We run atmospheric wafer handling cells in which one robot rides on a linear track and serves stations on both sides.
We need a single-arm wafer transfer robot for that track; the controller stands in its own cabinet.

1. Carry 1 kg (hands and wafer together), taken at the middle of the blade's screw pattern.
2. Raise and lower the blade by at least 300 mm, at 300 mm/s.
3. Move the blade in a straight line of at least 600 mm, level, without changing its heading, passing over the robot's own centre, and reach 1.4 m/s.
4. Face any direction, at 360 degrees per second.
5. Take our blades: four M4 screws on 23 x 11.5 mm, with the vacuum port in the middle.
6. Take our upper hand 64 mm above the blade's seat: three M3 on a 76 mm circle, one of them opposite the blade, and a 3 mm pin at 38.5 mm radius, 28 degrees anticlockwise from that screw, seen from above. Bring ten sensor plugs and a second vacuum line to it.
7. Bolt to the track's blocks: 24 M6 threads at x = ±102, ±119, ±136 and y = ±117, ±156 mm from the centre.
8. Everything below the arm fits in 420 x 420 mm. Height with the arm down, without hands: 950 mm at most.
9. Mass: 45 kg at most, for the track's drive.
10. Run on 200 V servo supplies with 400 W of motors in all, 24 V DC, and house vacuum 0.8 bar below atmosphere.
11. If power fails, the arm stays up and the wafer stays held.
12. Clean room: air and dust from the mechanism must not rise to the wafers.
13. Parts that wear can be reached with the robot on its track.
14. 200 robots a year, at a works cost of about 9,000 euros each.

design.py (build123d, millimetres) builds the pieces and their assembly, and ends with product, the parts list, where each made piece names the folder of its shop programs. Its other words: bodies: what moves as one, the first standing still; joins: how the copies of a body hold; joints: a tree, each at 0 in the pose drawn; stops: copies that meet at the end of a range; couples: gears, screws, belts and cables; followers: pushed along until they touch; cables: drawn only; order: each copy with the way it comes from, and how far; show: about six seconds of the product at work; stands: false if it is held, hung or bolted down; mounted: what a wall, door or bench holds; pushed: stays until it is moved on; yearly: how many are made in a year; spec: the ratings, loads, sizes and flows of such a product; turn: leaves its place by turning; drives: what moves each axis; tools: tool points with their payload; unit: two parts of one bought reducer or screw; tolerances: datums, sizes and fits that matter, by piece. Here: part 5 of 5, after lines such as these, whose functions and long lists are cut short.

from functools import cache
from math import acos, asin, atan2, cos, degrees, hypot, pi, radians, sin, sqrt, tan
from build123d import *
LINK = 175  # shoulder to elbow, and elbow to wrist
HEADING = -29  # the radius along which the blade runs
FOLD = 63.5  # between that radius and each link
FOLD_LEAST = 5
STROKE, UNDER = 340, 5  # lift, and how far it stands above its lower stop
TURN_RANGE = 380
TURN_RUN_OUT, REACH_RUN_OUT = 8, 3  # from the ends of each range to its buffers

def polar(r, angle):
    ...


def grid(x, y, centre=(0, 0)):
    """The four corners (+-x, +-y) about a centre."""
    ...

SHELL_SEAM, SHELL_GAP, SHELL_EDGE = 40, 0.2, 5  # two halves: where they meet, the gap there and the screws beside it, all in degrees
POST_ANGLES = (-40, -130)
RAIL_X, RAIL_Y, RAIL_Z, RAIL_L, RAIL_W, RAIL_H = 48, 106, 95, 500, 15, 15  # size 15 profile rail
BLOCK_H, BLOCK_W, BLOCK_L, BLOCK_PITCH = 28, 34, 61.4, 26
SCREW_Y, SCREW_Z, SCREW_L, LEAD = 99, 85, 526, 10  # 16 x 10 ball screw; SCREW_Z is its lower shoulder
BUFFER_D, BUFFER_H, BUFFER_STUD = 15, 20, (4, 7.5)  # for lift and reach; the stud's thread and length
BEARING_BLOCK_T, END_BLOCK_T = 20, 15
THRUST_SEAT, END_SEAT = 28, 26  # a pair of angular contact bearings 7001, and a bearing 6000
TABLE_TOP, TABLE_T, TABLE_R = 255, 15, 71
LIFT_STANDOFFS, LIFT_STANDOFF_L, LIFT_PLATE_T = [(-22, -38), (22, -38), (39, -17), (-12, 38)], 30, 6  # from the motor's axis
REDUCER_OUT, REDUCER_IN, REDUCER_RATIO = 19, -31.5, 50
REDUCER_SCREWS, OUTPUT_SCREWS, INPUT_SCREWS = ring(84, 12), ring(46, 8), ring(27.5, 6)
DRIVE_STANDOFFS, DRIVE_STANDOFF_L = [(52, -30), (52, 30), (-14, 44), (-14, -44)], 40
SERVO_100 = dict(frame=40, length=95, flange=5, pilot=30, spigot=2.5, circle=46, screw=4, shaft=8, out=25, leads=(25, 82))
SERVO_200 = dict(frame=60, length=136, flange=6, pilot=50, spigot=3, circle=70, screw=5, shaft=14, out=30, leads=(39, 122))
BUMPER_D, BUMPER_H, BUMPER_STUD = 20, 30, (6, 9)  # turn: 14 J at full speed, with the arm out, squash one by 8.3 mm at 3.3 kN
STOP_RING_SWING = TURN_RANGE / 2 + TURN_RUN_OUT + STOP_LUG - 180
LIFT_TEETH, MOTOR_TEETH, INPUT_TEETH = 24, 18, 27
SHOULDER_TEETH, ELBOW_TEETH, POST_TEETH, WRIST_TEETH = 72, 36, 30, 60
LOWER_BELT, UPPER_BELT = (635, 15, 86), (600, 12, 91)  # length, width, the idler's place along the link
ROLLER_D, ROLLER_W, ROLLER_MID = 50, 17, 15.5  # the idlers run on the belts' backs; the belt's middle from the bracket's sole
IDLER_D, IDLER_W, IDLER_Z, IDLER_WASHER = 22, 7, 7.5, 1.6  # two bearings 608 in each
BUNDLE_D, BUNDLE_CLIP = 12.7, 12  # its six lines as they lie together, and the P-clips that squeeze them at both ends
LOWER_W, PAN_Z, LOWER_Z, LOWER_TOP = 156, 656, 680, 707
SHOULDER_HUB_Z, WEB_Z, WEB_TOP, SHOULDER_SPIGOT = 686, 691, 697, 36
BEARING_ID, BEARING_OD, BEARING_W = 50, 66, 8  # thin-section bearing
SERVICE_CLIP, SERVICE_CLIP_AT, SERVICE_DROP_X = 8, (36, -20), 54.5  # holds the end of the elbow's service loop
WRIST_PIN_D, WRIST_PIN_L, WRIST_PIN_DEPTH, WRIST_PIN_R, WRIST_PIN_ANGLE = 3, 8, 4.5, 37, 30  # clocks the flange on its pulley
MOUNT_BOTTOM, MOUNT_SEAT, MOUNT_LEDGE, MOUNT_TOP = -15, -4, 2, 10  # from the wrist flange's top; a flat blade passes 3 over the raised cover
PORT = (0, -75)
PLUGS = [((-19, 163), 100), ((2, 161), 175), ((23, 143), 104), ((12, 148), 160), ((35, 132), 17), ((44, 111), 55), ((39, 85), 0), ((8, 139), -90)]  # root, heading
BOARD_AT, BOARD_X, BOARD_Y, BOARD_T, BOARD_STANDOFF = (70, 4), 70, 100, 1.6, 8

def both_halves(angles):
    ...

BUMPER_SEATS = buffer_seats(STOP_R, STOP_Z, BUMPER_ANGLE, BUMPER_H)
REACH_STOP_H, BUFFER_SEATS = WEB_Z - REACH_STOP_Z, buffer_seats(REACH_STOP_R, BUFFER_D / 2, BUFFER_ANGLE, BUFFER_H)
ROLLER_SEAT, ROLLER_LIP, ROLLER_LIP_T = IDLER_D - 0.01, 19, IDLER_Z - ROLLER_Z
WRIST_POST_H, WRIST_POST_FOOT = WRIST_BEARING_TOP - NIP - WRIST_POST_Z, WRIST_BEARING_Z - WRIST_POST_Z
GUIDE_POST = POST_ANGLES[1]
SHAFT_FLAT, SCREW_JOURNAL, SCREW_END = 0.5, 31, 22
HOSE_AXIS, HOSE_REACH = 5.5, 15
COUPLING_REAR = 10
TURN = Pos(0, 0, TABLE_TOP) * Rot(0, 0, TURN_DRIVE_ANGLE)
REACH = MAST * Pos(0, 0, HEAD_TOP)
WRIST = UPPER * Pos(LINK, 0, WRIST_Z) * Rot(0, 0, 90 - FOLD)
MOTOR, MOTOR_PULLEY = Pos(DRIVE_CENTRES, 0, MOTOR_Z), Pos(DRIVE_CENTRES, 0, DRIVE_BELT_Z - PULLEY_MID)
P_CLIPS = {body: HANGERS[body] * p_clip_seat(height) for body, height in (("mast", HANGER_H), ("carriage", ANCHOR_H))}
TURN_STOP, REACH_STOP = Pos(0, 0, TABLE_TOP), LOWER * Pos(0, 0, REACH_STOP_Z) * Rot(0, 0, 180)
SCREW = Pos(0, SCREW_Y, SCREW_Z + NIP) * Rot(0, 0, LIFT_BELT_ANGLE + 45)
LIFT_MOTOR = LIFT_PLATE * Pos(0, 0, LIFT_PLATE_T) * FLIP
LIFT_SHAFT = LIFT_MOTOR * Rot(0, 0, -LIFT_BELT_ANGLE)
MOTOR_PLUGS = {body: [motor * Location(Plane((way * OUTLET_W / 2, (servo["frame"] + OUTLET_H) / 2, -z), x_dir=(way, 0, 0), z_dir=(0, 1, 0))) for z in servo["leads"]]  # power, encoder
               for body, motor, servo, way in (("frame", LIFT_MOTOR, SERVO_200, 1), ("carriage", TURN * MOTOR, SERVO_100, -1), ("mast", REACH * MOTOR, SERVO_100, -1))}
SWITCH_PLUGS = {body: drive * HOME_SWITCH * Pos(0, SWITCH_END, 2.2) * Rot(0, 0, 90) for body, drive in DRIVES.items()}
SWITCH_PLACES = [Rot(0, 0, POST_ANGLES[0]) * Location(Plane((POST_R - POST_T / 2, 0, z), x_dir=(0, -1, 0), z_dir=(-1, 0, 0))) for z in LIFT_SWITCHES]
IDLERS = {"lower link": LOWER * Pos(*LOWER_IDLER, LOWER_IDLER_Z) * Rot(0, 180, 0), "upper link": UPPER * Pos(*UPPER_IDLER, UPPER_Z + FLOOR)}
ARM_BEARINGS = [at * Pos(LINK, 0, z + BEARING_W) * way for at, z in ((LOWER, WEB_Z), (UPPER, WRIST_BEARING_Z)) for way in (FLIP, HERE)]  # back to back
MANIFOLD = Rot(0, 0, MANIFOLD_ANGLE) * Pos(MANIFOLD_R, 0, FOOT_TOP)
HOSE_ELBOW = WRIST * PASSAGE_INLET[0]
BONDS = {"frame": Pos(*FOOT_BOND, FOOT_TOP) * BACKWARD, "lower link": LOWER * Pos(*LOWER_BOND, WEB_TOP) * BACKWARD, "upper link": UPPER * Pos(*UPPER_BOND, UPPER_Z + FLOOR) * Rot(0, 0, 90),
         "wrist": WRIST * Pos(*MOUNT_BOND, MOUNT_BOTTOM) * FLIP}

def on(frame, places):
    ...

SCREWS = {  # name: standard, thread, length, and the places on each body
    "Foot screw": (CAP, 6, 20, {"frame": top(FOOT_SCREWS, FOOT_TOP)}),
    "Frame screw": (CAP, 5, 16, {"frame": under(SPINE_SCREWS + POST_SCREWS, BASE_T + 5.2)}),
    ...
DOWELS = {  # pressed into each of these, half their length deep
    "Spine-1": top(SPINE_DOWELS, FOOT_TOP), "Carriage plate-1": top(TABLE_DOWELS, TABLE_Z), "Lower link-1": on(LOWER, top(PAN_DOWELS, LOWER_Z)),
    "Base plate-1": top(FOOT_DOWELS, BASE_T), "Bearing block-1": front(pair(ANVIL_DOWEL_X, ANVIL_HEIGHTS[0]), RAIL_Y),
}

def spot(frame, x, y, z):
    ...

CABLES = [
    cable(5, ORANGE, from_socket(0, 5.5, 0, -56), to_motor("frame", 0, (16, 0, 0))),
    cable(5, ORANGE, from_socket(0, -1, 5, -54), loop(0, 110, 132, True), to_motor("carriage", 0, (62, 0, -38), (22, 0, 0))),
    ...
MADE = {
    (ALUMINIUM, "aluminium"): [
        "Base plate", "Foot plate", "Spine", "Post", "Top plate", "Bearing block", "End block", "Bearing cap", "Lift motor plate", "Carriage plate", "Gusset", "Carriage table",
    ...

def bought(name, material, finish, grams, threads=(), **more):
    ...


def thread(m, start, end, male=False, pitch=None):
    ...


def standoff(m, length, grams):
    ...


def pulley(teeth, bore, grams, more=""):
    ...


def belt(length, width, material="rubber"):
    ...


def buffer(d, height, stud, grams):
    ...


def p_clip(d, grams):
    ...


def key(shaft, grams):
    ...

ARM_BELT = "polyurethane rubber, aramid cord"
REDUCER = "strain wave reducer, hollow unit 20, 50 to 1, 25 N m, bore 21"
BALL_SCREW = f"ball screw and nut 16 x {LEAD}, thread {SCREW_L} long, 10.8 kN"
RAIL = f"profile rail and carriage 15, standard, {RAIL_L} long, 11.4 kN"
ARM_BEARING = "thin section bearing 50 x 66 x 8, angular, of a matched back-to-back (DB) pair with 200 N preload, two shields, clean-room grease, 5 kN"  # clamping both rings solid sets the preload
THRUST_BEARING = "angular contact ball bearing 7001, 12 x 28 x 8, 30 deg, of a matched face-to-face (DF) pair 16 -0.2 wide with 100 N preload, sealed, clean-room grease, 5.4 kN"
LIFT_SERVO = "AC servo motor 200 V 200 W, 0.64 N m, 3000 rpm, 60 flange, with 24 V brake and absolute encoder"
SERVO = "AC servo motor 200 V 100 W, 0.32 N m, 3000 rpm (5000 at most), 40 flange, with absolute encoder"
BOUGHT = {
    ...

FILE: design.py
    "Flange pin": {"bought": f"ISO2338 {WRIST_PIN_D}x{WRIST_PIN_L}"},
    "Lock nut": {"bought": "ISO4035 M12x1"},
    "Bearing nut, thread lock": {"bought": "ISO4035 M12x1"},
    "O-ring": {"bought": "ORING 3x1.5"},
    **{f"{name} bearing {race} ring": {"bought": f"BEARING {size}"} for name, size in (("End", 6000), ("Idler", 608)) for race in ("outer", "inner")},
    "Thrust bearing outer ring": bought(THRUST_BEARING, "bearing steel", "ground steel", 14),
    "Thrust bearing inner ring": bought(THRUST_BEARING, "bearing steel", "ground steel", 7),
    "Idler circlip": bought("bore circlip DIN 472 22 x 1, groove 23 x 1.1", "spring steel", "black steel", 1),
    "Circlip": bought("external circlip DIN471 10 x 1", "spring steel", "black steel", 0.4, flexible=True),
    "Arm bearing outer ring": bought(ARM_BEARING, "bearing steel", "ground steel", 29.2),
    "Arm bearing inner ring": bought(ARM_BEARING, "bearing steel", "ground steel", 25.4),
    "Arm bearing balls": bought(ARM_BEARING, "steel balls in a brass cage", "brass", 7.8),
    "Rail": bought(RAIL, "bearing steel", "ground steel", 725),
    "Rail block": bought(RAIL, "bearing steel", "ground steel", 180, [thread(4, (x, -BLOCK_H, z), (x, 5 - BLOCK_H, z)) for x, z in grid(BLOCK_PITCH / 2, BLOCK_PITCH / 2)]),
    "Ball screw": bought(BALL_SCREW, "bearing steel", "bright steel", 810, [thread(12, (0, 0, -SCREW_JOURNAL), (0, 0, -22), True, 1)]),
    "Ball nut": bought(BALL_SCREW, "bearing steel", "grey steel", 241),
    "Buffer": buffer(BUFFER_D, BUFFER_H, BUFFER_STUD, 7),  # about 350 N/mm
    "Bumper": buffer(BUMPER_D, BUMPER_H, BUMPER_STUD, 17),  # about 400 N/mm
    "Reducer housing": bought(REDUCER, "alloy steel", "grey steel", 938),
    "Reducer output": bought(REDUCER, "bearing steel", "bright steel", 276, [thread(4, (*p, REDUCER_OUT), (*p, REDUCER_OUT - 6)) for p in OUTPUT_SCREWS]),
    "Reducer input": bought(REDUCER, "alloy steel", "bright steel", 120, [thread(3, (*p, REDUCER_IN), (*p, REDUCER_IN + 4.5)) for p in INPUT_SCREWS]),
    "Lift motor": bought(LIFT_SERVO, "steel and aluminium", "black paint", 1540),
    "Lift motor shaft": bought(LIFT_SERVO, "steel", "bright steel", 59),
    "Servo motor": bought(SERVO, "steel and aluminium", "black paint", 483),
    "Servo motor shaft": bought(SERVO, "steel", "bright steel", 17),
    "Screw pulley": pulley(LIFT_TEETH, 10, 45, ", keyway, no flanges"),
    "Lift motor pulley": pulley(LIFT_TEETH, SERVO_200["shaft"], 44, ", keyway"),
    "Screw key": key(10, 1.1),
    "Motor key": key(SERVO_200["shaft"], 3.7),
    "Motor pulley": pulley(MOTOR_TEETH, SERVO_100["shaft"], 25),
    "Lift belt": belt(350, 9),
    "Drive belt": belt(200, 9),
    "Lower belt": belt(*LOWER_BELT[:2], ARM_BELT),
    "Upper belt": belt(*UPPER_BELT[:2], ARM_BELT),
    "Lift standoff": standoff(4, LIFT_STANDOFF_L, 11),
    "Drive standoff": standoff(4, DRIVE_STANDOFF_L, 14.4),
    "Board standoff": standoff(3, BOARD_STANDOFF, 1.8),
    "Photo switch": bought("slotted photo switch, 5 mm fork, 24 V 15 mA, NPN", "PBT", "black plastic", 4),
    "Fan": bought("axial fan 60 x 60 x 15, 24 V 1.7 W, 28 m3/h", "pbt, glass-filled", "black plastic", 41),
    "Power socket": bought("round flange socket, 12 pins, 250 V 5 A", "zinc", "nickel", 28),
    "Signal socket": bought("round flange socket, 34 pins, screened, 60 V 2 A", "zinc", "nickel", 28),
    "Tube bushing": bought("snap bushing, hole 8, bore 4.8, panel 3", "nylon", "black plastic", 0.3),
    "Snap bushing": bought("snap bushing, hole 19, bore 15.9, panel 6.5", "nylon", "black plastic", 1.1),
    "Cable clip": bought("self-adhesive flat cable clip, 15 x 5 opening", "nylon", "white plastic", 0.9),
    "Foam wrap": bought("self-adhesive foam tape, 6 wide, 2 thick", "EPDM foam", "black rubber", 0.1),
    "Idler washer": bought("heavy washer DIN7349 M4, 12 x 1.6", "steel", "zinc steel", 1.2),
    "Toothed washer": bought("serrated lock washer DIN6798 A, M4", "spring steel", "zinc steel", 0.1),
    "Hose elbow": bought("miniature swivel elbow M5, 4 mm tube, with gasket", "brass", "nickel", 5.5, [thread(5, (0, 0, 0), (0, 0, -4), True)]),
    "Earth lug": bought("ring terminal M4, 1.5 mm2", "copper", "tin", 0.8),
    "Fitting": bought("push-in pneumatic fitting M5, 4 mm tube, straight, round body with inner hexagon 2.5, 10 bar", "brass", "nickel", 4.5, [thread(5, (0, 0, 0), (0, 0, -4), True)]),
    "Valve": bought("3/2 vacuum solenoid valve, normally open, 10 wide, 24 V 1 W, with gasket", "PBT and steel", "light grey plastic", 16),
    "Spare valve": bought("3/2 vacuum solenoid valve, normally closed, 10 wide, 24 V 1 W, with gasket", "PBT and steel", "light grey plastic", 16),
    "Tube union": bought("barbed union with sleeves, 4 mm tube", "brass", "nickel", 2.4),
    "Vacuum switch": bought("vacuum switch M5, 0 to -100 kPa, 24 V 15 mA, NPN", "PBT and brass", "dark grey plastic", 9, [thread(5, (0, 0, 0), (0, 0, -4), True)]),
    "Coupling": bought("bulkhead quick coupling M12 x 1, 6 mm push-in socket", "acetal", "black plastic", 11, [thread(12, (0, 0, 0), (0, 0, -COUPLING_REAR), True, 1)]),
    "Filter": bought("vacuum filter 10 um, 6 mm stem, 4 mm tube", "polycarbonate", "#3c4f9a plastic", 8),
    "Hole plug": bought("hole plug 10 mm, domed head 16, panel 1.5", "nylon", "black plastic", 0.5),
    "Ferrite": bought("clip-on ferrite 19.5 x 35, 9 mm cable", "ferrite in a nylon case", "black plastic", 28),

    "Tube holder": bought("self-adhesive holder for 4 mm tube", "nylon", "grey plastic", 0.4),
    "Plug": bought("crimp plug, 2 poles, 2.5 pitch, latching", "nylon", "white plastic", 0.4),
    "Shielded plug": bought("crimp plug, 2 poles, with metal shell", "nylon in tinned steel", "nickel", 1.2),
    "Motor plug": bought("servo motor plug, keyed, latching", "PBT", "black plastic", 1.5),
    "Switch plug": bought("crimp plug, 3 poles, keyed, latching", "nylon", "white plastic", 0.3),
    "Arm connector": bought("crimp plug and socket, 14 poles, wire to wire, keyed, latching", "nylon", "white plastic", 1.6),
    "P-clip": p_clip(BUNDLE_CLIP, 0.95),
    "Service loop clip": p_clip(SERVICE_CLIP, 0.7),
    "Long plug": bought("crimp plug, 3 poles, wire to wire, latching", "nylon", "white plastic", 0.9),
    **{name: {"bought": f"{standard} M{m}x{length}", "finish": "stainless steel"} for name, (standard, m, length, _) in SCREWS.items()},
}


def c(name, *numbers):
    """Names of copies."""
    return [f"{name}-{n}" for n in numbers or (1,)]


def firsts(*names, n=1):
    return [f"{name}-{n}" for name in names]


def fitted(name):
    """Each copy of a screw, with its body and the way its head points."""
    places = [(body, at) for body, some in SCREWS[name][3].items() for at in some]
    return [(f"{name}-{n}", body, at.z_axis.direction) for n, (body, at) in enumerate(places, 1)]


def drive_parts(n):
    return (firsts("Reducer housing", "Motor plate", "Servo motor", "Drive belt", "Switch plug", n=n) + c("Drive standoff", *range(4 * n - 3, 4 * n + 1)) + c("Photo switch", 3 + n)
            + c("Motor plug", 2 * n + 1, 2 * n + 2))


def bond(body):
    return firsts("Toothed washer", "Earth lug", n=list(BONDS).index(body) + 2)


def arm_bearing(n):
    return firsts("Arm bearing outer ring", "Arm bearing balls", "Arm bearing inner ring", n=n)


HAND_PLUGS = c("Plug", *range(1, len(PLUGS))) + c("Shielded plug") + c("Long plug", 1, 2)
BODIES = {  # belts, and the bearings' balls with their cages, go with the body that houses them
    "frame": ["Base plate-1"],
    "lift screw": firsts("Ball screw", "End bearing inner ring", "Circlip", "Screw spacer", "Bearing nut, thread lock", "Screw key", "Screw pulley") + c("Thrust bearing inner ring", 1, 2),
    "lift rotor": firsts("Lift motor shaft", "Motor key", "Lift motor pulley"),
    "carriage": firsts("Carriage plate", "Carriage table", "Ball nut", "Lift flag", "Loop bracket", "Turn stop", "Cable anchor") + c("Rail block", 1, 2, 3, 4) + c("Gusset", 1, 2) + c("Dowel", 3, 4)
                + c("Bumper", 1, 2) + firsts("Loop clamp", "P-clip", n=2) + drive_parts(1),
    "turn input": firsts("Reducer input", "Input pulley"),
    "turn rotor": firsts("Servo motor shaft", "Motor pulley"),
    "stop ring": ["Stop ring-1"],
    "mast": firsts("Reducer output", "Mast foot", "Mast tube", "Mast head", "Shoulder pulley", "Cable liner", "Liner bush", "Home flag", "Cable hanger", "P-clip") + drive_parts(2),
    "reach input": firsts("Reducer input", "Input pulley", n=2),
    "reach rotor": firsts("Servo motor shaft", "Motor pulley", n=2),
    "lower link": firsts("Lower link", "Lower link pan", "Lower link lid", "Shoulder shaft", "Elbow ring", "Elbow post", "Post pulley", "Lower belt", "Idler bracket", "Idler washer",
                         "Snap bushing", "Cable clip", "Stop collar", "Arm connector", "Reach stop") + c("Buffer", 5, 6)
                  + firsts("Reducer output", "Cable liner", "Home flag", n=2) + c("Dowel", 5, 6) + c("Tube union", 1, 2) + bond("lower link") + c("Idler bearing inner ring", 1, 2)
                  + c("Arm bearing outer ring", 1, 2) + c("Arm bearing balls", 1, 2),
    "upper link": firsts("Upper link", "Upper link lid", "Raised cover", "Elbow shaft", "Elbow pulley", "Wrist post", "Wrist clamp ring", "Upper belt", "Service loop clip")
                  + firsts("Idler bracket", "Idler washer", n=2) + c("Cable clip", 2, 3) + bond("upper link") + c("Idler bearing inner ring", 3, 4) + c("Arm bearing inner ring", 1, 2, 3, 4),
    **{f"idler {n}": firsts("Idler roller", "Idler circlip", n=n) + c("Idler bearing outer ring", 2 * n - 1, 2 * n) for n in (1, 2)},
    "wrist": firsts("Wrist pulley", "Wrist flange", "Wrist cup", "Rim pin", "Blade mount", "O-ring", "Centre plate", "Hole plug", "Cable clamp", "Side plate", "Side guard", "Tube holder", "Ferrite")
             + firsts("Hose elbow", "Foam wrap", "Flange pin") + HAND_PLUGS + bond("wrist") + c("Arm bearing outer ring", 3, 4) + c("Arm bearing balls", 3, 4),
}
ABOVE, BELOW, FRONT, BACK = (0, 0, 1), (0, 0, -1), (0, -1, 0), (0, 1, 0)


def put(copies, source=None, travel=0):
    return [{"put": copies, **({"from": list(source), "travel": travel} if source else {})}]


def aside(name, source, travel, *steps):
    """A group that is built on the bench, and then fitted."""
    return [{"group": name, "steps": [step for some in steps for step in some]}] + put([f"@{name}"], source, travel)


def drive_in(name, body=None, only=slice(None), out=None):
    """Screws that point the same way go in at one step; out is the way from under an overhang."""
    steps, travel = {}, SCREWS[name][2] + 1
    for copy, _, head in [screw for screw in fitted(name) if body in (None, screw[1])][only]:
        steps.setdefault(tuple(round(v, 4) + 0.0 for v in head), []).append(copy)
    return [{"put": copies, "path": [[travel * v for v in head], list(out)]} if out else put(copies, head, travel)[0] for head, copies in steps.items()]


def along(frame, x, y, z):
    return tuple(spot(frame, x, y, z) - frame.position)


def plug_in(body):
    n = list(MOTOR_PLUGS).index(body)
    return put(c("Motor plug", 2 * n + 1, 2 * n + 2), along(MOTOR_PLUGS[body][0], 1, 0, 0), 8)


def bond_steps(body, source=ABOVE):
    washer, lug = bond(body)
    return put([washer], source, 5) + put([lug], source, 5) + drive_in("Bond screw", body)


def drive_steps(n, body, joint):
    """A reducer with its pulley, and the motor on its plate, go on to the table or the mast's head."""
    return (aside(f"{joint} reducer", ABOVE, 90, put(firsts("Reducer housing", "Reducer output", "Reducer input", n=n)), put(c("Input pulley", n), BELOW, 10), drive_in("Input pulley screw, thread lock", f"{joint} input"))
            + drive_in("Reducer screw", body) + put(c("Drive standoff", *range(4 * n - 3, 4 * n + 1)), BELOW, 10)
            + aside(f"{joint} motor", BELOW, 140, put(c("Motor plate", n)), put(firsts("Servo motor", "Servo motor shaft", n=n), BELOW, 40), drive_in("Motor screw", body),
                    put(c("Motor pulley", n), ABOVE, 25), drive_in("Pulley set screw, thread lock", f"{joint} rotor"), [{"put": c("Drive belt", n), "in_place": "wound"}],
                    put(c("Photo switch", 3 + n), BELOW, 10), drive_in("Switch screw", body))
            + drive_in("Motor plate screw", body) + plug_in(body) + put(c("Switch plug", n), along(SWITCH_PLUGS[body], 1, 0, 0), 8))


def idler_steps(n, body, lock):
    up = along(IDLERS[body], 0, 0, 1)
    bearings = [put(firsts("Idler bearing inner ring", "Idler bearing outer ring", n=k), up, 20) for k in (2 * n - 1, 2 * n)]
    return (aside(f"{body} idler", up, 40, put(c("Idler bracket", n)), aside(f"{body} roller", up, 20, put(c("Idler roller", n)), *bearings, put(c("Idler circlip", n), up, 5)),
                  put(c("Idler washer", n), up, 5), drive_in("Idler screw, thread lock", body))
            + drive_in(lock) + drive_in("Idler jack screw, thread lock", body))


def stop_steps(name, source, seats, buffers):
    """A stop gets its two buffers on the bench."""
    return aside(name.lower(), source, 30, put(c(name)), *[put([copy], along(at, 0, 0, 1), 10) for copy, at in zip(buffers, seats)]) + drive_in(f"{name} screw, thread lock")


def hanger_steps(n, name, body):
    return put(c(name), BELOW, 10) + drive_in("Hanger screw, thread lock", body) + put(c("P-clip", n), along(P_CLIPS[body], 0, 0, 1), 10) + drive_in("P-clip screw, thread lock", body)


# Cables and tubes are threaded as each joint closes, and laid in the loop's clamps on the bench.
# Service: the skirt slides up inside the shell and hangs on one of its screws, and the hood comes off, for board, cell, valves, fan, lift motor and its belt.
# Each half of the shell comes off sideways after five screws, for rails, ball screw, loop and turn drive.
# The arm's lines part under the lower link's lid, and the arm lifts off with its belts still timed. Then eight screws free the mast's head, and the coil pays out to the reach motor's plugs.
# Each arm belt goes on with its idler slid back; the jack screw then tightens it, while it is plucked through the window under the lower lid or the raised cover.
# The lower idler is locked from the tray, and the upper one from below with the arm stretched. The blade's heading is trimmed under the raised cover, with the hand on.
COLUMN_STEPS = [
    put(c("Spine")), put(c("Dowel", 1, 2), BELOW, 10), put(c("Rail", 1, 2), FRONT, 40), drive_in("Rail screw"),
    put(c("Rail block", 1, 3), ABOVE, RAIL_L), put(c("Rail block", 2, 4), ABOVE, RAIL_L),
    aside("thrust block", FRONT, 60, put(c("Bearing block")), *[put(firsts("Thrust bearing outer ring", "Thrust bearing inner ring", n=n), ABOVE, 20) for n in (1, 2)],
          put(c("Bearing cap"), ABOVE, 5), drive_in("Bearing cap screw"), put(c("Buffer", 1, 2), ABOVE, 10), put(c("Dowel", 9, 10), BACK, 10)),
    drive_in("Bearing block screw"),
    aside("carriage plate", FRONT, 30, put(c("Carriage plate")), put(c("Dowel", 3, 4), ABOVE, 10), put(c("Gusset", 1, 2), FRONT, 10), drive_in("Gusset screw")),
    drive_in("Block screw"),
    aside("table", ABOVE, 480, put(c("Carriage table")), put(c("Lift flag"), BELOW, 10), drive_in("Lift flag screw"), put(c("Loop bracket"), BELOW, 10), drive_in("Loop bracket screw, thread lock", "carriage")),
    drive_in("Table screw"), drive_steps(1, "carriage", "turn"), stop_steps("Turn stop", ABOVE, BUMPER_SEATS, c("Bumper", 1, 2)),
    put(firsts("Ball screw", "Ball nut"), ABOVE, 600), drive_in("Ball nut screw"),
    put(c("Screw spacer"), BELOW, 45), put(c("Bearing nut, thread lock"), BELOW, 35), put(c("Screw key"), along(SCREW, 1, 0, 0), 5), put(c("Screw pulley"), BELOW, 25),
    drive_in("Pulley set screw, thread lock", "lift screw"),
    put(firsts("End bearing outer ring", "End bearing inner ring"), ABOVE, 20), put(c("Circlip"), ABOVE, 10),
    aside("end block", ABOVE, 45, put(c("End block")), put(c("Buffer", 3, 4), BELOW, 10)), drive_in("End block screw"),
    put(c("Stop ring"), ABOVE, 380),
    aside("mast", ABOVE, 480, put(c("Mast foot")), put(c("Cable liner"), BELOW, 20), put(c("Liner bush"), ABOVE, 20), put(c("Mast tube"), ABOVE, 25), drive_in("Mast screw", only=slice(8))),
    drive_in("Mast foot screw"), put(c("Home flag"), BELOW, 150), drive_in("Flag set screw, thread lock", "mast"), hanger_steps(2, "Cable anchor", "carriage"),
    aside("foot", BELOW, 60, put(c("Foot plate")), put(c("Fan"), ABOVE, 10), drive_in("Fan screw"),
          put(c("Lift standoff", 1, 2, 3, 4) + c("Board standoff", 1, 2, 3, 4), ABOVE, 10), put(c("Junction board"), ABOVE, 10), drive_in("Board screw"),
          aside("lift motor", ABOVE, 45, put(c("Lift motor plate")), put(firsts("Lift motor", "Lift motor shaft"), ABOVE, 35), drive_in("Lift motor screw"),
                put(c("Motor key"), along(LIFT_SHAFT, 1, 0, 0), 5), put(c("Lift motor pulley"), BELOW, 25), drive_in("Pulley set screw, thread lock", "lift rotor")),
          drive_in("Lift plate screw"), plug_in("frame"),
          aside("manifold", ABOVE, 45, put(c("Valve manifold")), put(c("Fitting", 1, 2, 3), along(MANIFOLD, -1, 0, 0), 6), put(c("Vacuum switch"), ABOVE, 6), put(firsts("Valve", "Spare valve"), ABOVE, 30), drive_in("Valve screw")),
          drive_in("Manifold screw"), put(c("Toothed washer"), ABOVE, 5), put(c("Earth lug"), ABOVE, 5), drive_in("Earth screw"), bond_steps("frame")),
    drive_in("Frame screw", only=slice(4)), [{"put": c("Lift belt"), "in_place": "wound"}],
    aside("switch post", along(Rot(0, 0, POST_ANGLES[0]), 1, 0, 0), 50, put(c("Post")), put(c("Photo switch", 1, 2, 3), along(SWITCH_PLACES[0], 0, 0, 1), 10), drive_in("Switch screw", "frame")),
    put(c("Post", 2), along(Rot(0, 0, POST_ANGLES[1]), 1, 0, 0), 40), drive_in("Frame screw", only=slice(4, None)),
]
LOWER_LINK_STEPS = [
    put(c("Lower link")), put(c("Dowel", 5, 6), BELOW, 10), put(arm_bearing(1), ABOVE, 20), put(arm_bearing(2), ABOVE, 20), put(c("Elbow ring"), ABOVE, 10), drive_in("Elbow ring screw"),
    put(c("Stop collar"), ABOVE, 10), drive_in("Stop screw"), bond_steps("lower link"), put(c("Elbow shaft"), ABOVE, 30), put(c("Elbow pulley"), BELOW, 20), drive_in("Elbow pulley screw, thread lock"),
    stop_steps("Reach stop", BELOW, on(REACH_STOP, BUFFER_SEATS), c("Buffer", 5, 6)), idler_steps(1, "lower link", "Lower idler lock screw"),
    put(c("Lower belt"), BELOW, 25), put(c("Shoulder pulley"), BELOW, 25),  # the link lies open, upside down
    aside("pan", BELOW, 95, put(c("Lower link pan")), put(c("Elbow post"), ABOVE, 25), drive_in("Post screw", "lower link"), put(c("Cable clip"), ABOVE, 25)),
    drive_in("Pan screw"),
]
WRIST_STEPS = [
    aside("flange", ABOVE, 35, put(c("Wrist flange")), put(c("Flange pin"), BELOW, 10)), drive_in("Wrist flange screw, thread lock"),
    aside("cup", ABOVE, 50, put(c("Wrist cup")), put(c("Rim pin"), ABOVE, 10), put(c("Centre plate"), ABOVE, 60), drive_in("Centre plate screw"), put(c("Hole plug"), ABOVE, 60)),
    drive_in("Cup screw", out=along(WRIST, 30, 0, 0)), put(firsts("Side plate", "Side guard"), ABOVE, 70), drive_in("Side screw"),
    [{"put": c("Foam wrap"), "in_place": "wound"}], [{"put": c("Cable clamp"), "path": [list(along(WRIST, 0, 0, 2)), list(along(WRIST, -30, 0, 0))]}], drive_in("Cable clamp screw", out=along(WRIST, -30, 0, 0)),
    aside("blade mount", along(WRIST, 0, -1, 0), 60, put(c("Blade mount")), drive_in("Front plug, thread sealant"), drive_in("Side plug, thread sealant"),
          put(c("Hose elbow"), along(WRIST, 0, 1, 0), 6), put(c("O-ring"), ABOVE, 10), bond_steps("wrist", BELOW)),
    drive_in("Blade mount screw"), put(firsts("Tube holder", "Ferrite"), ABOVE, 30), put(HAND_PLUGS, ABOVE, 20),
]
ORDER = [
    put(c("Base plate")), put(c("Dowel", 7, 8), ABOVE, 10), aside("column", ABOVE, 20, *COLUMN_STEPS), drive_in("Foot screw"),
    aside("panel", ABOVE, 640, put(c("Socket panel")), put(firsts("Power socket", "Signal socket", "Tube bushing"), (-1, 0, 0), 20), drive_in("Socket screw")), drive_in("Panel screw"),
    aside("inlet", ABOVE, 20, put(c("Inlet bracket")), put(c("Coupling"), FRONT, 15), put(c("Lock nut"), BACK, 12), put(c("Filter"), BACK, 15)), drive_in("Inlet screw"),
    aside("head", ABOVE, 205, put(c("Mast head")), drive_steps(2, "mast", "reach"),
          aside("shoulder shaft", ABOVE, 130, put(c("Shoulder shaft")), put(c("Cable liner", 2), BELOW, 20)), put(c("Home flag", 2), BELOW, 100), drive_in("Flag set screw, thread lock", "lower link"),
          hanger_steps(1, "Cable hanger", "mast")),
    drive_in("Mast screw", only=slice(8, None)), put(c("Loop clamp", 2), FRONT, 60), drive_in("Loop clamp screw", "carriage"),
    put(c("Skirt"), ABOVE, 680), drive_in("Skirt screw"), put(c("Motor hood"), (-1, 0, 0), 60), drive_in("Hood screw"), put(c("Shell ring"), ABOVE, 560), drive_in("Ring screw"),
    aside("loop guide", along(Rot(0, 0, GUIDE_POST), 0, 1, 0), 120, put(c("Loop guide")), put(c("Loop clamp"), (1, 0, 0), 20), drive_in("Loop clamp screw", "frame")), drive_in("Loop guide screw, thread lock"),
    put(c("Top plate"), ABOVE, 70), drive_in("Top plate screw"), drive_in("Spine top screw"),
    *[put(c("Shell", n), (*polar(1, angle), 0), 140) for n, angle in enumerate(both_halves([SHELL_SEAM - 90]), 1)], drive_in("Shell screw"),
    put(c("Mast seal"), ABOVE, 60), put(c("Seal retainer"), ABOVE, 60), drive_in("Retainer screw"),
    aside("lower link", ABOVE, 45, *LOWER_LINK_STEPS), drive_in("Shoulder pulley screw"), drive_in("Shoulder screw"),
    put(c("Arm connector") + c("Tube union", 1, 2), ABOVE, 15), put(c("Lower link lid"), ABOVE, 10), drive_in("Lower lid screw"),
    aside("upper link", ABOVE, 40, put(c("Upper link")), put(c("Wrist post"), ABOVE, 35), drive_in("Post screw", "upper link"),
          bond_steps("upper link"), put(c("Cable clip", 2, 3), ABOVE, 30), idler_steps(2, "upper link", "Upper idler lock screw")),
    drive_in("Elbow flange screw"),
    aside("wrist pulley", ABOVE, 30, put(c("Wrist pulley")), put(arm_bearing(3), ABOVE, 30), put(arm_bearing(4), ABOVE, 30)), put(c("Wrist clamp ring"), ABOVE, 15), drive_in("Wrist clamp screw"),
    put(c("Upper belt"), ABOVE, 30), put(c("Post pulley"), ABOVE, 25), drive_in("Post pulley screw, thread lock"), put(c("Snap bushing"), ABOVE, 15),
    put(c("Upper link lid"), ABOVE, 15), drive_in("Upper lid screw"), put(c("Service loop clip"), ABOVE, 10), drive_in("P-clip screw, thread lock", "upper link"),
    *WRIST_STEPS, put(c("Raised cover"), ABOVE, 15), drive_in("Cover screw"),
]


def hinge(name, base, moves, frame, **more):
    return {"name": name, "type": "hinge", "on": base, "moves": moves, "at": list(frame.position), "axis": list(ABOVE), **more}


def belted(follows, drive, between, belt_name, **more):
    return {"follows": follows, "drive": drive, "between": between, "belt": belt_name, **more}


ELBOW_STOP = 2 * (FOLD_LEAST - REACH_RUN_OUT)  # so far short of a straight arm, the shoulder meets a buffer
ELBOW_RANGE = [ELBOW_STOP - 2 * FOLD, 360 - ELBOW_STOP - 2 * FOLD]

product = {
    "name": "Wafer transfer robot",
    "yearly": 200,
    "stands": False, "mounted": ["Base plate-1"],  # it works screwed to the blocks of its track
    "pieces": {**{name: {"folder": name.lower().replace(" ", "_"), "material": material, "finish": finish} for (material, finish), names in MADE.items() for name in names}, **BOUGHT},
    "bodies": {body: copies + [copy for name in SCREWS for copy, its, _ in fitted(name) if its == body] for body, copies in BODIES.items()},
    "joins": [
        *[[f"Dowel-{n}", holder, "press"] for n, holder in enumerate([holder for holder, places in DOWELS.items() for _ in places], 1)],
        ["Rim pin-1", "Wrist cup-1", "press"], ["Cable liner-1", "Mast foot-1", "glue"], ["Cable liner-2", "Shoulder shaft-1", "glue"], ["Tube holder-1", "Side plate-1", "glue"],
        ["Hole plug-1", "Centre plate-1", "snap"], ["Tube bushing-1", "Socket panel-1", "snap"], ["Circlip-1", "Ball screw-1", "snap"], ["Snap bushing-1", "Post pulley-1", "snap"],
        ["Cable clip-1", "Lower link pan-1", "glue"], ["Cable clip-2", "Upper link-1", "glue"], ["Cable clip-3", "Upper link-1", "glue"],
        ["Flange pin-1", "Wrist flange-1", "press"], ["Liner bush-1", "Mast foot-1", "press"],
        *[[f"Idler bearing outer ring-{k}", f"Idler roller-{n}", "press"] for n in (1, 2) for k in (2 * n - 1, 2 * n)],
        *[[f"Idler circlip-{n}", f"Idler roller-{n}", "snap"] for n in (1, 2)],
        ["Foam wrap-1", "Wrist cup-1", "rests"],  # it is wound round the cables, and the cable clamp squeezes it
        ["O-ring-1", "Blade mount-1", "rests"],  # until a blade is screwed down on it
        ["Filter-1", "Coupling-1", "press"],  # the stem is pushed into a collet, and comes out by its collar
        ["Ferrite-1", "Side plate-1", "rests"],  # it is clipped round the wires
    ],
    "joints": [
        {"name": "lift", "type": "slide", "on": "frame", "moves": "carriage", "at": [0, SCREW_Y, TABLE_TOP], "axis": list(ABOVE), "range": [-UNDER, STROKE - UNDER]},
        hinge("turn", "carriage", "mast", TURN, range=[-TURN_RANGE / 2 - HEADING, TURN_RANGE / 2 - HEADING]),
        hinge("reach", "mast", "lower link", REACH, range=[FOLD - 180 + FOLD_LEAST, FOLD - FOLD_LEAST]),  # just beyond, the link's buffers meet the shoulder pulley's dog
        hinge("elbow", "lower link", "upper link", ARM_BEARINGS[1], range=ELBOW_RANGE),
        hinge("wrist", "upper link", "wrist", ARM_BEARINGS[3], range=[-angle * POST_TEETH / WRIST_TEETH for angle in ELBOW_RANGE[::-1]]),
        hinge("lift screw", "frame", "lift screw", SCREW),
        hinge("lift rotor", "frame", "lift rotor", LIFT_MOTOR),
        hinge("turn input", "carriage", "turn input", TURN),
        hinge("turn rotor", "carriage", "turn rotor", TURN * MOTOR),
        hinge("stop ring", "carriage", "stop ring", TURN, range=[-STOP_RING_SWING, STOP_RING_SWING]),
        hinge("reach input", "mast", "reach input", REACH),
        hinge("reach rotor", "mast", "reach rotor", REACH * MOTOR),
        *[hinge(f"idler {n}", body, f"idler {n}", at * Pos(0, 0, ROLLER_MID)) for n, (body, at) in enumerate(IDLERS.items(), 1)],
    ],
    "stops": [
        {"joint": "lift", "at": -UNDER, "between": ["Carriage plate-1", "Buffer-1"]},
        {"joint": "lift", "at": STROKE - UNDER, "between": ["Carriage table-1", "Buffer-3"]},
        *[{"joint": "stop ring", "at": way * STOP_RING_SWING, "between": ["Stop ring-1", bumper]} for way, bumper in zip((1, -1), c("Bumper", 1, 2))],
    ],
    "couples": [
        {"follows": "lift screw", "drive": "lift", "ratio": -360 / LEAD, "between": ["Ball screw-1", "Ball nut-1"], "unit": True},
        belted("lift rotor", "lift screw", ["Lift motor pulley-1", "Screw pulley-1"], "Lift belt-1"),
        {"follows": "turn input", "drive": "turn", "ratio": -REDUCER_RATIO, "between": ["Reducer input-1", "Reducer output-1"], "unit": True},
        belted("turn rotor", "turn input", ["Motor pulley-1", "Input pulley-1"], "Drive belt-1", ratio=INPUT_TEETH / MOTOR_TEETH),
        {"follows": "reach input", "drive": "reach", "ratio": -REDUCER_RATIO, "between": ["Reducer input-2", "Reducer output-2"], "unit": True},
        belted("reach rotor", "reach input", ["Motor pulley-2", "Input pulley-2"], "Drive belt-2", ratio=INPUT_TEETH / MOTOR_TEETH),
        belted("elbow", "reach", ["Elbow pulley-1", "Shoulder pulley-1"], "Lower belt-1", ratio=-SHOULDER_TEETH / ELBOW_TEETH),
        belted("wrist", "elbow", ["Wrist pulley-1", "Post pulley-1"], "Upper belt-1", ratio=-POST_TEETH / WRIST_TEETH),
    ],
    "followers": [{"joint": "stop ring", "between": ["Stop ring-1", "Mast foot-1"], "pushed": True}],
    "drives": [
        {"joint": "lift", "by": ["Lift motor-1", "Lift motor shaft-1"], "rated": 350, "peak": 1000, "speed": 300, "brake": True},
        {"joint": "turn", "by": ["Servo motor-1", "Servo motor shaft-1"], "rated": 16, "peak": 45, "speed": 360},
        {"joint": "reach", "by": ["Servo motor-2", "Servo motor shaft-2"], "rated": 16, "peak": 45, "speed": 260},
    ],
    "tools": [{"on": "Blade mount-1", "at": list(spot(WRIST, *PORT, MOUNT_SEAT)), "payload_kg": 1}],
    "cables": CABLES,
    "order": [step for steps in ORDER for step in steps],
    "show": [
        {"move": {"reach": 55}, "seconds": 0.8}, {"move": {"lift": 15}, "seconds": 0.3}, {"move": {"reach": -20}, "seconds": 0.8},
        {"move": {"lift": 260, "turn": 195}, "seconds": 1.4}, {"move": {"reach": 55}, "seconds": 0.8}, {"move": {"lift": 245}, "seconds": 0.3},
        {"move": {"reach": 0}, "seconds": 0.6}, {"move": {"lift": 0, "turn": 0}, "seconds": 1.3},
    ],
    "spec": {
        "grams": 34000,
        "volts": 200, "watts": 400,
        "flows": [{"of": "air", "bar": 0.8, "in": list(spot(WRIST, *PORT, MOUNT_SEAT - 1.5)), "out": list(spot(HOSE_ELBOW, 2 - HOSE_REACH, 0, HOSE_AXIS)), "bore": 1.2}],  # vacuum to the blade
    },
    "tolerances": {
        "Lower link": {"datums": [[0, 26, SHOULDER_HUB_Z - LOWER_Z], [SHOULDER_SPIGOT / 2, 0, WEB_Z - LOWER_Z]],
                       "features": [{"at": [LINK + BEARING_OD / 2, 0, WEB_TOP - LOWER_Z], "size": "H7", "position": 0.05, "ra": 0.8}]},
        "Wrist pulley": {"features": [{"at": [BEARING_OD / 2, 0, BEARING_W], "size": "H7", "ra": 0.8}]},
        "Elbow shaft": {"features": [{"at": [BEARING_ID / 2, 0, BEARING_W], "size": "js5", "ra": 0.4}]},  # ground, so that the fit leaves the pair's preload as it is
        "Wrist post": {"features": [{"at": [BEARING_ID / 2, 0, WRIST_POST_H - BEARING_W], "size": "js5", "ra": 0.4}]},
        "Idler roller": {"features": [{"at": [ROLLER_SEAT / 2, 0, IDLER_W], "size": "JS7", "ra": 0.8}]},  # M7 on the bearings' 22
        "Bearing block": {"features": [{"at": [THRUST_SEAT / 2, 0, BEARING_BLOCK_T / 2], "size": "H7", "ra": 0.8}]},
        "End block": {"features": [{"at": [END_SEAT / 2, 0, END_BLOCK_T / 2], "size": "H7", "ra": 0.8}]},
    },
}
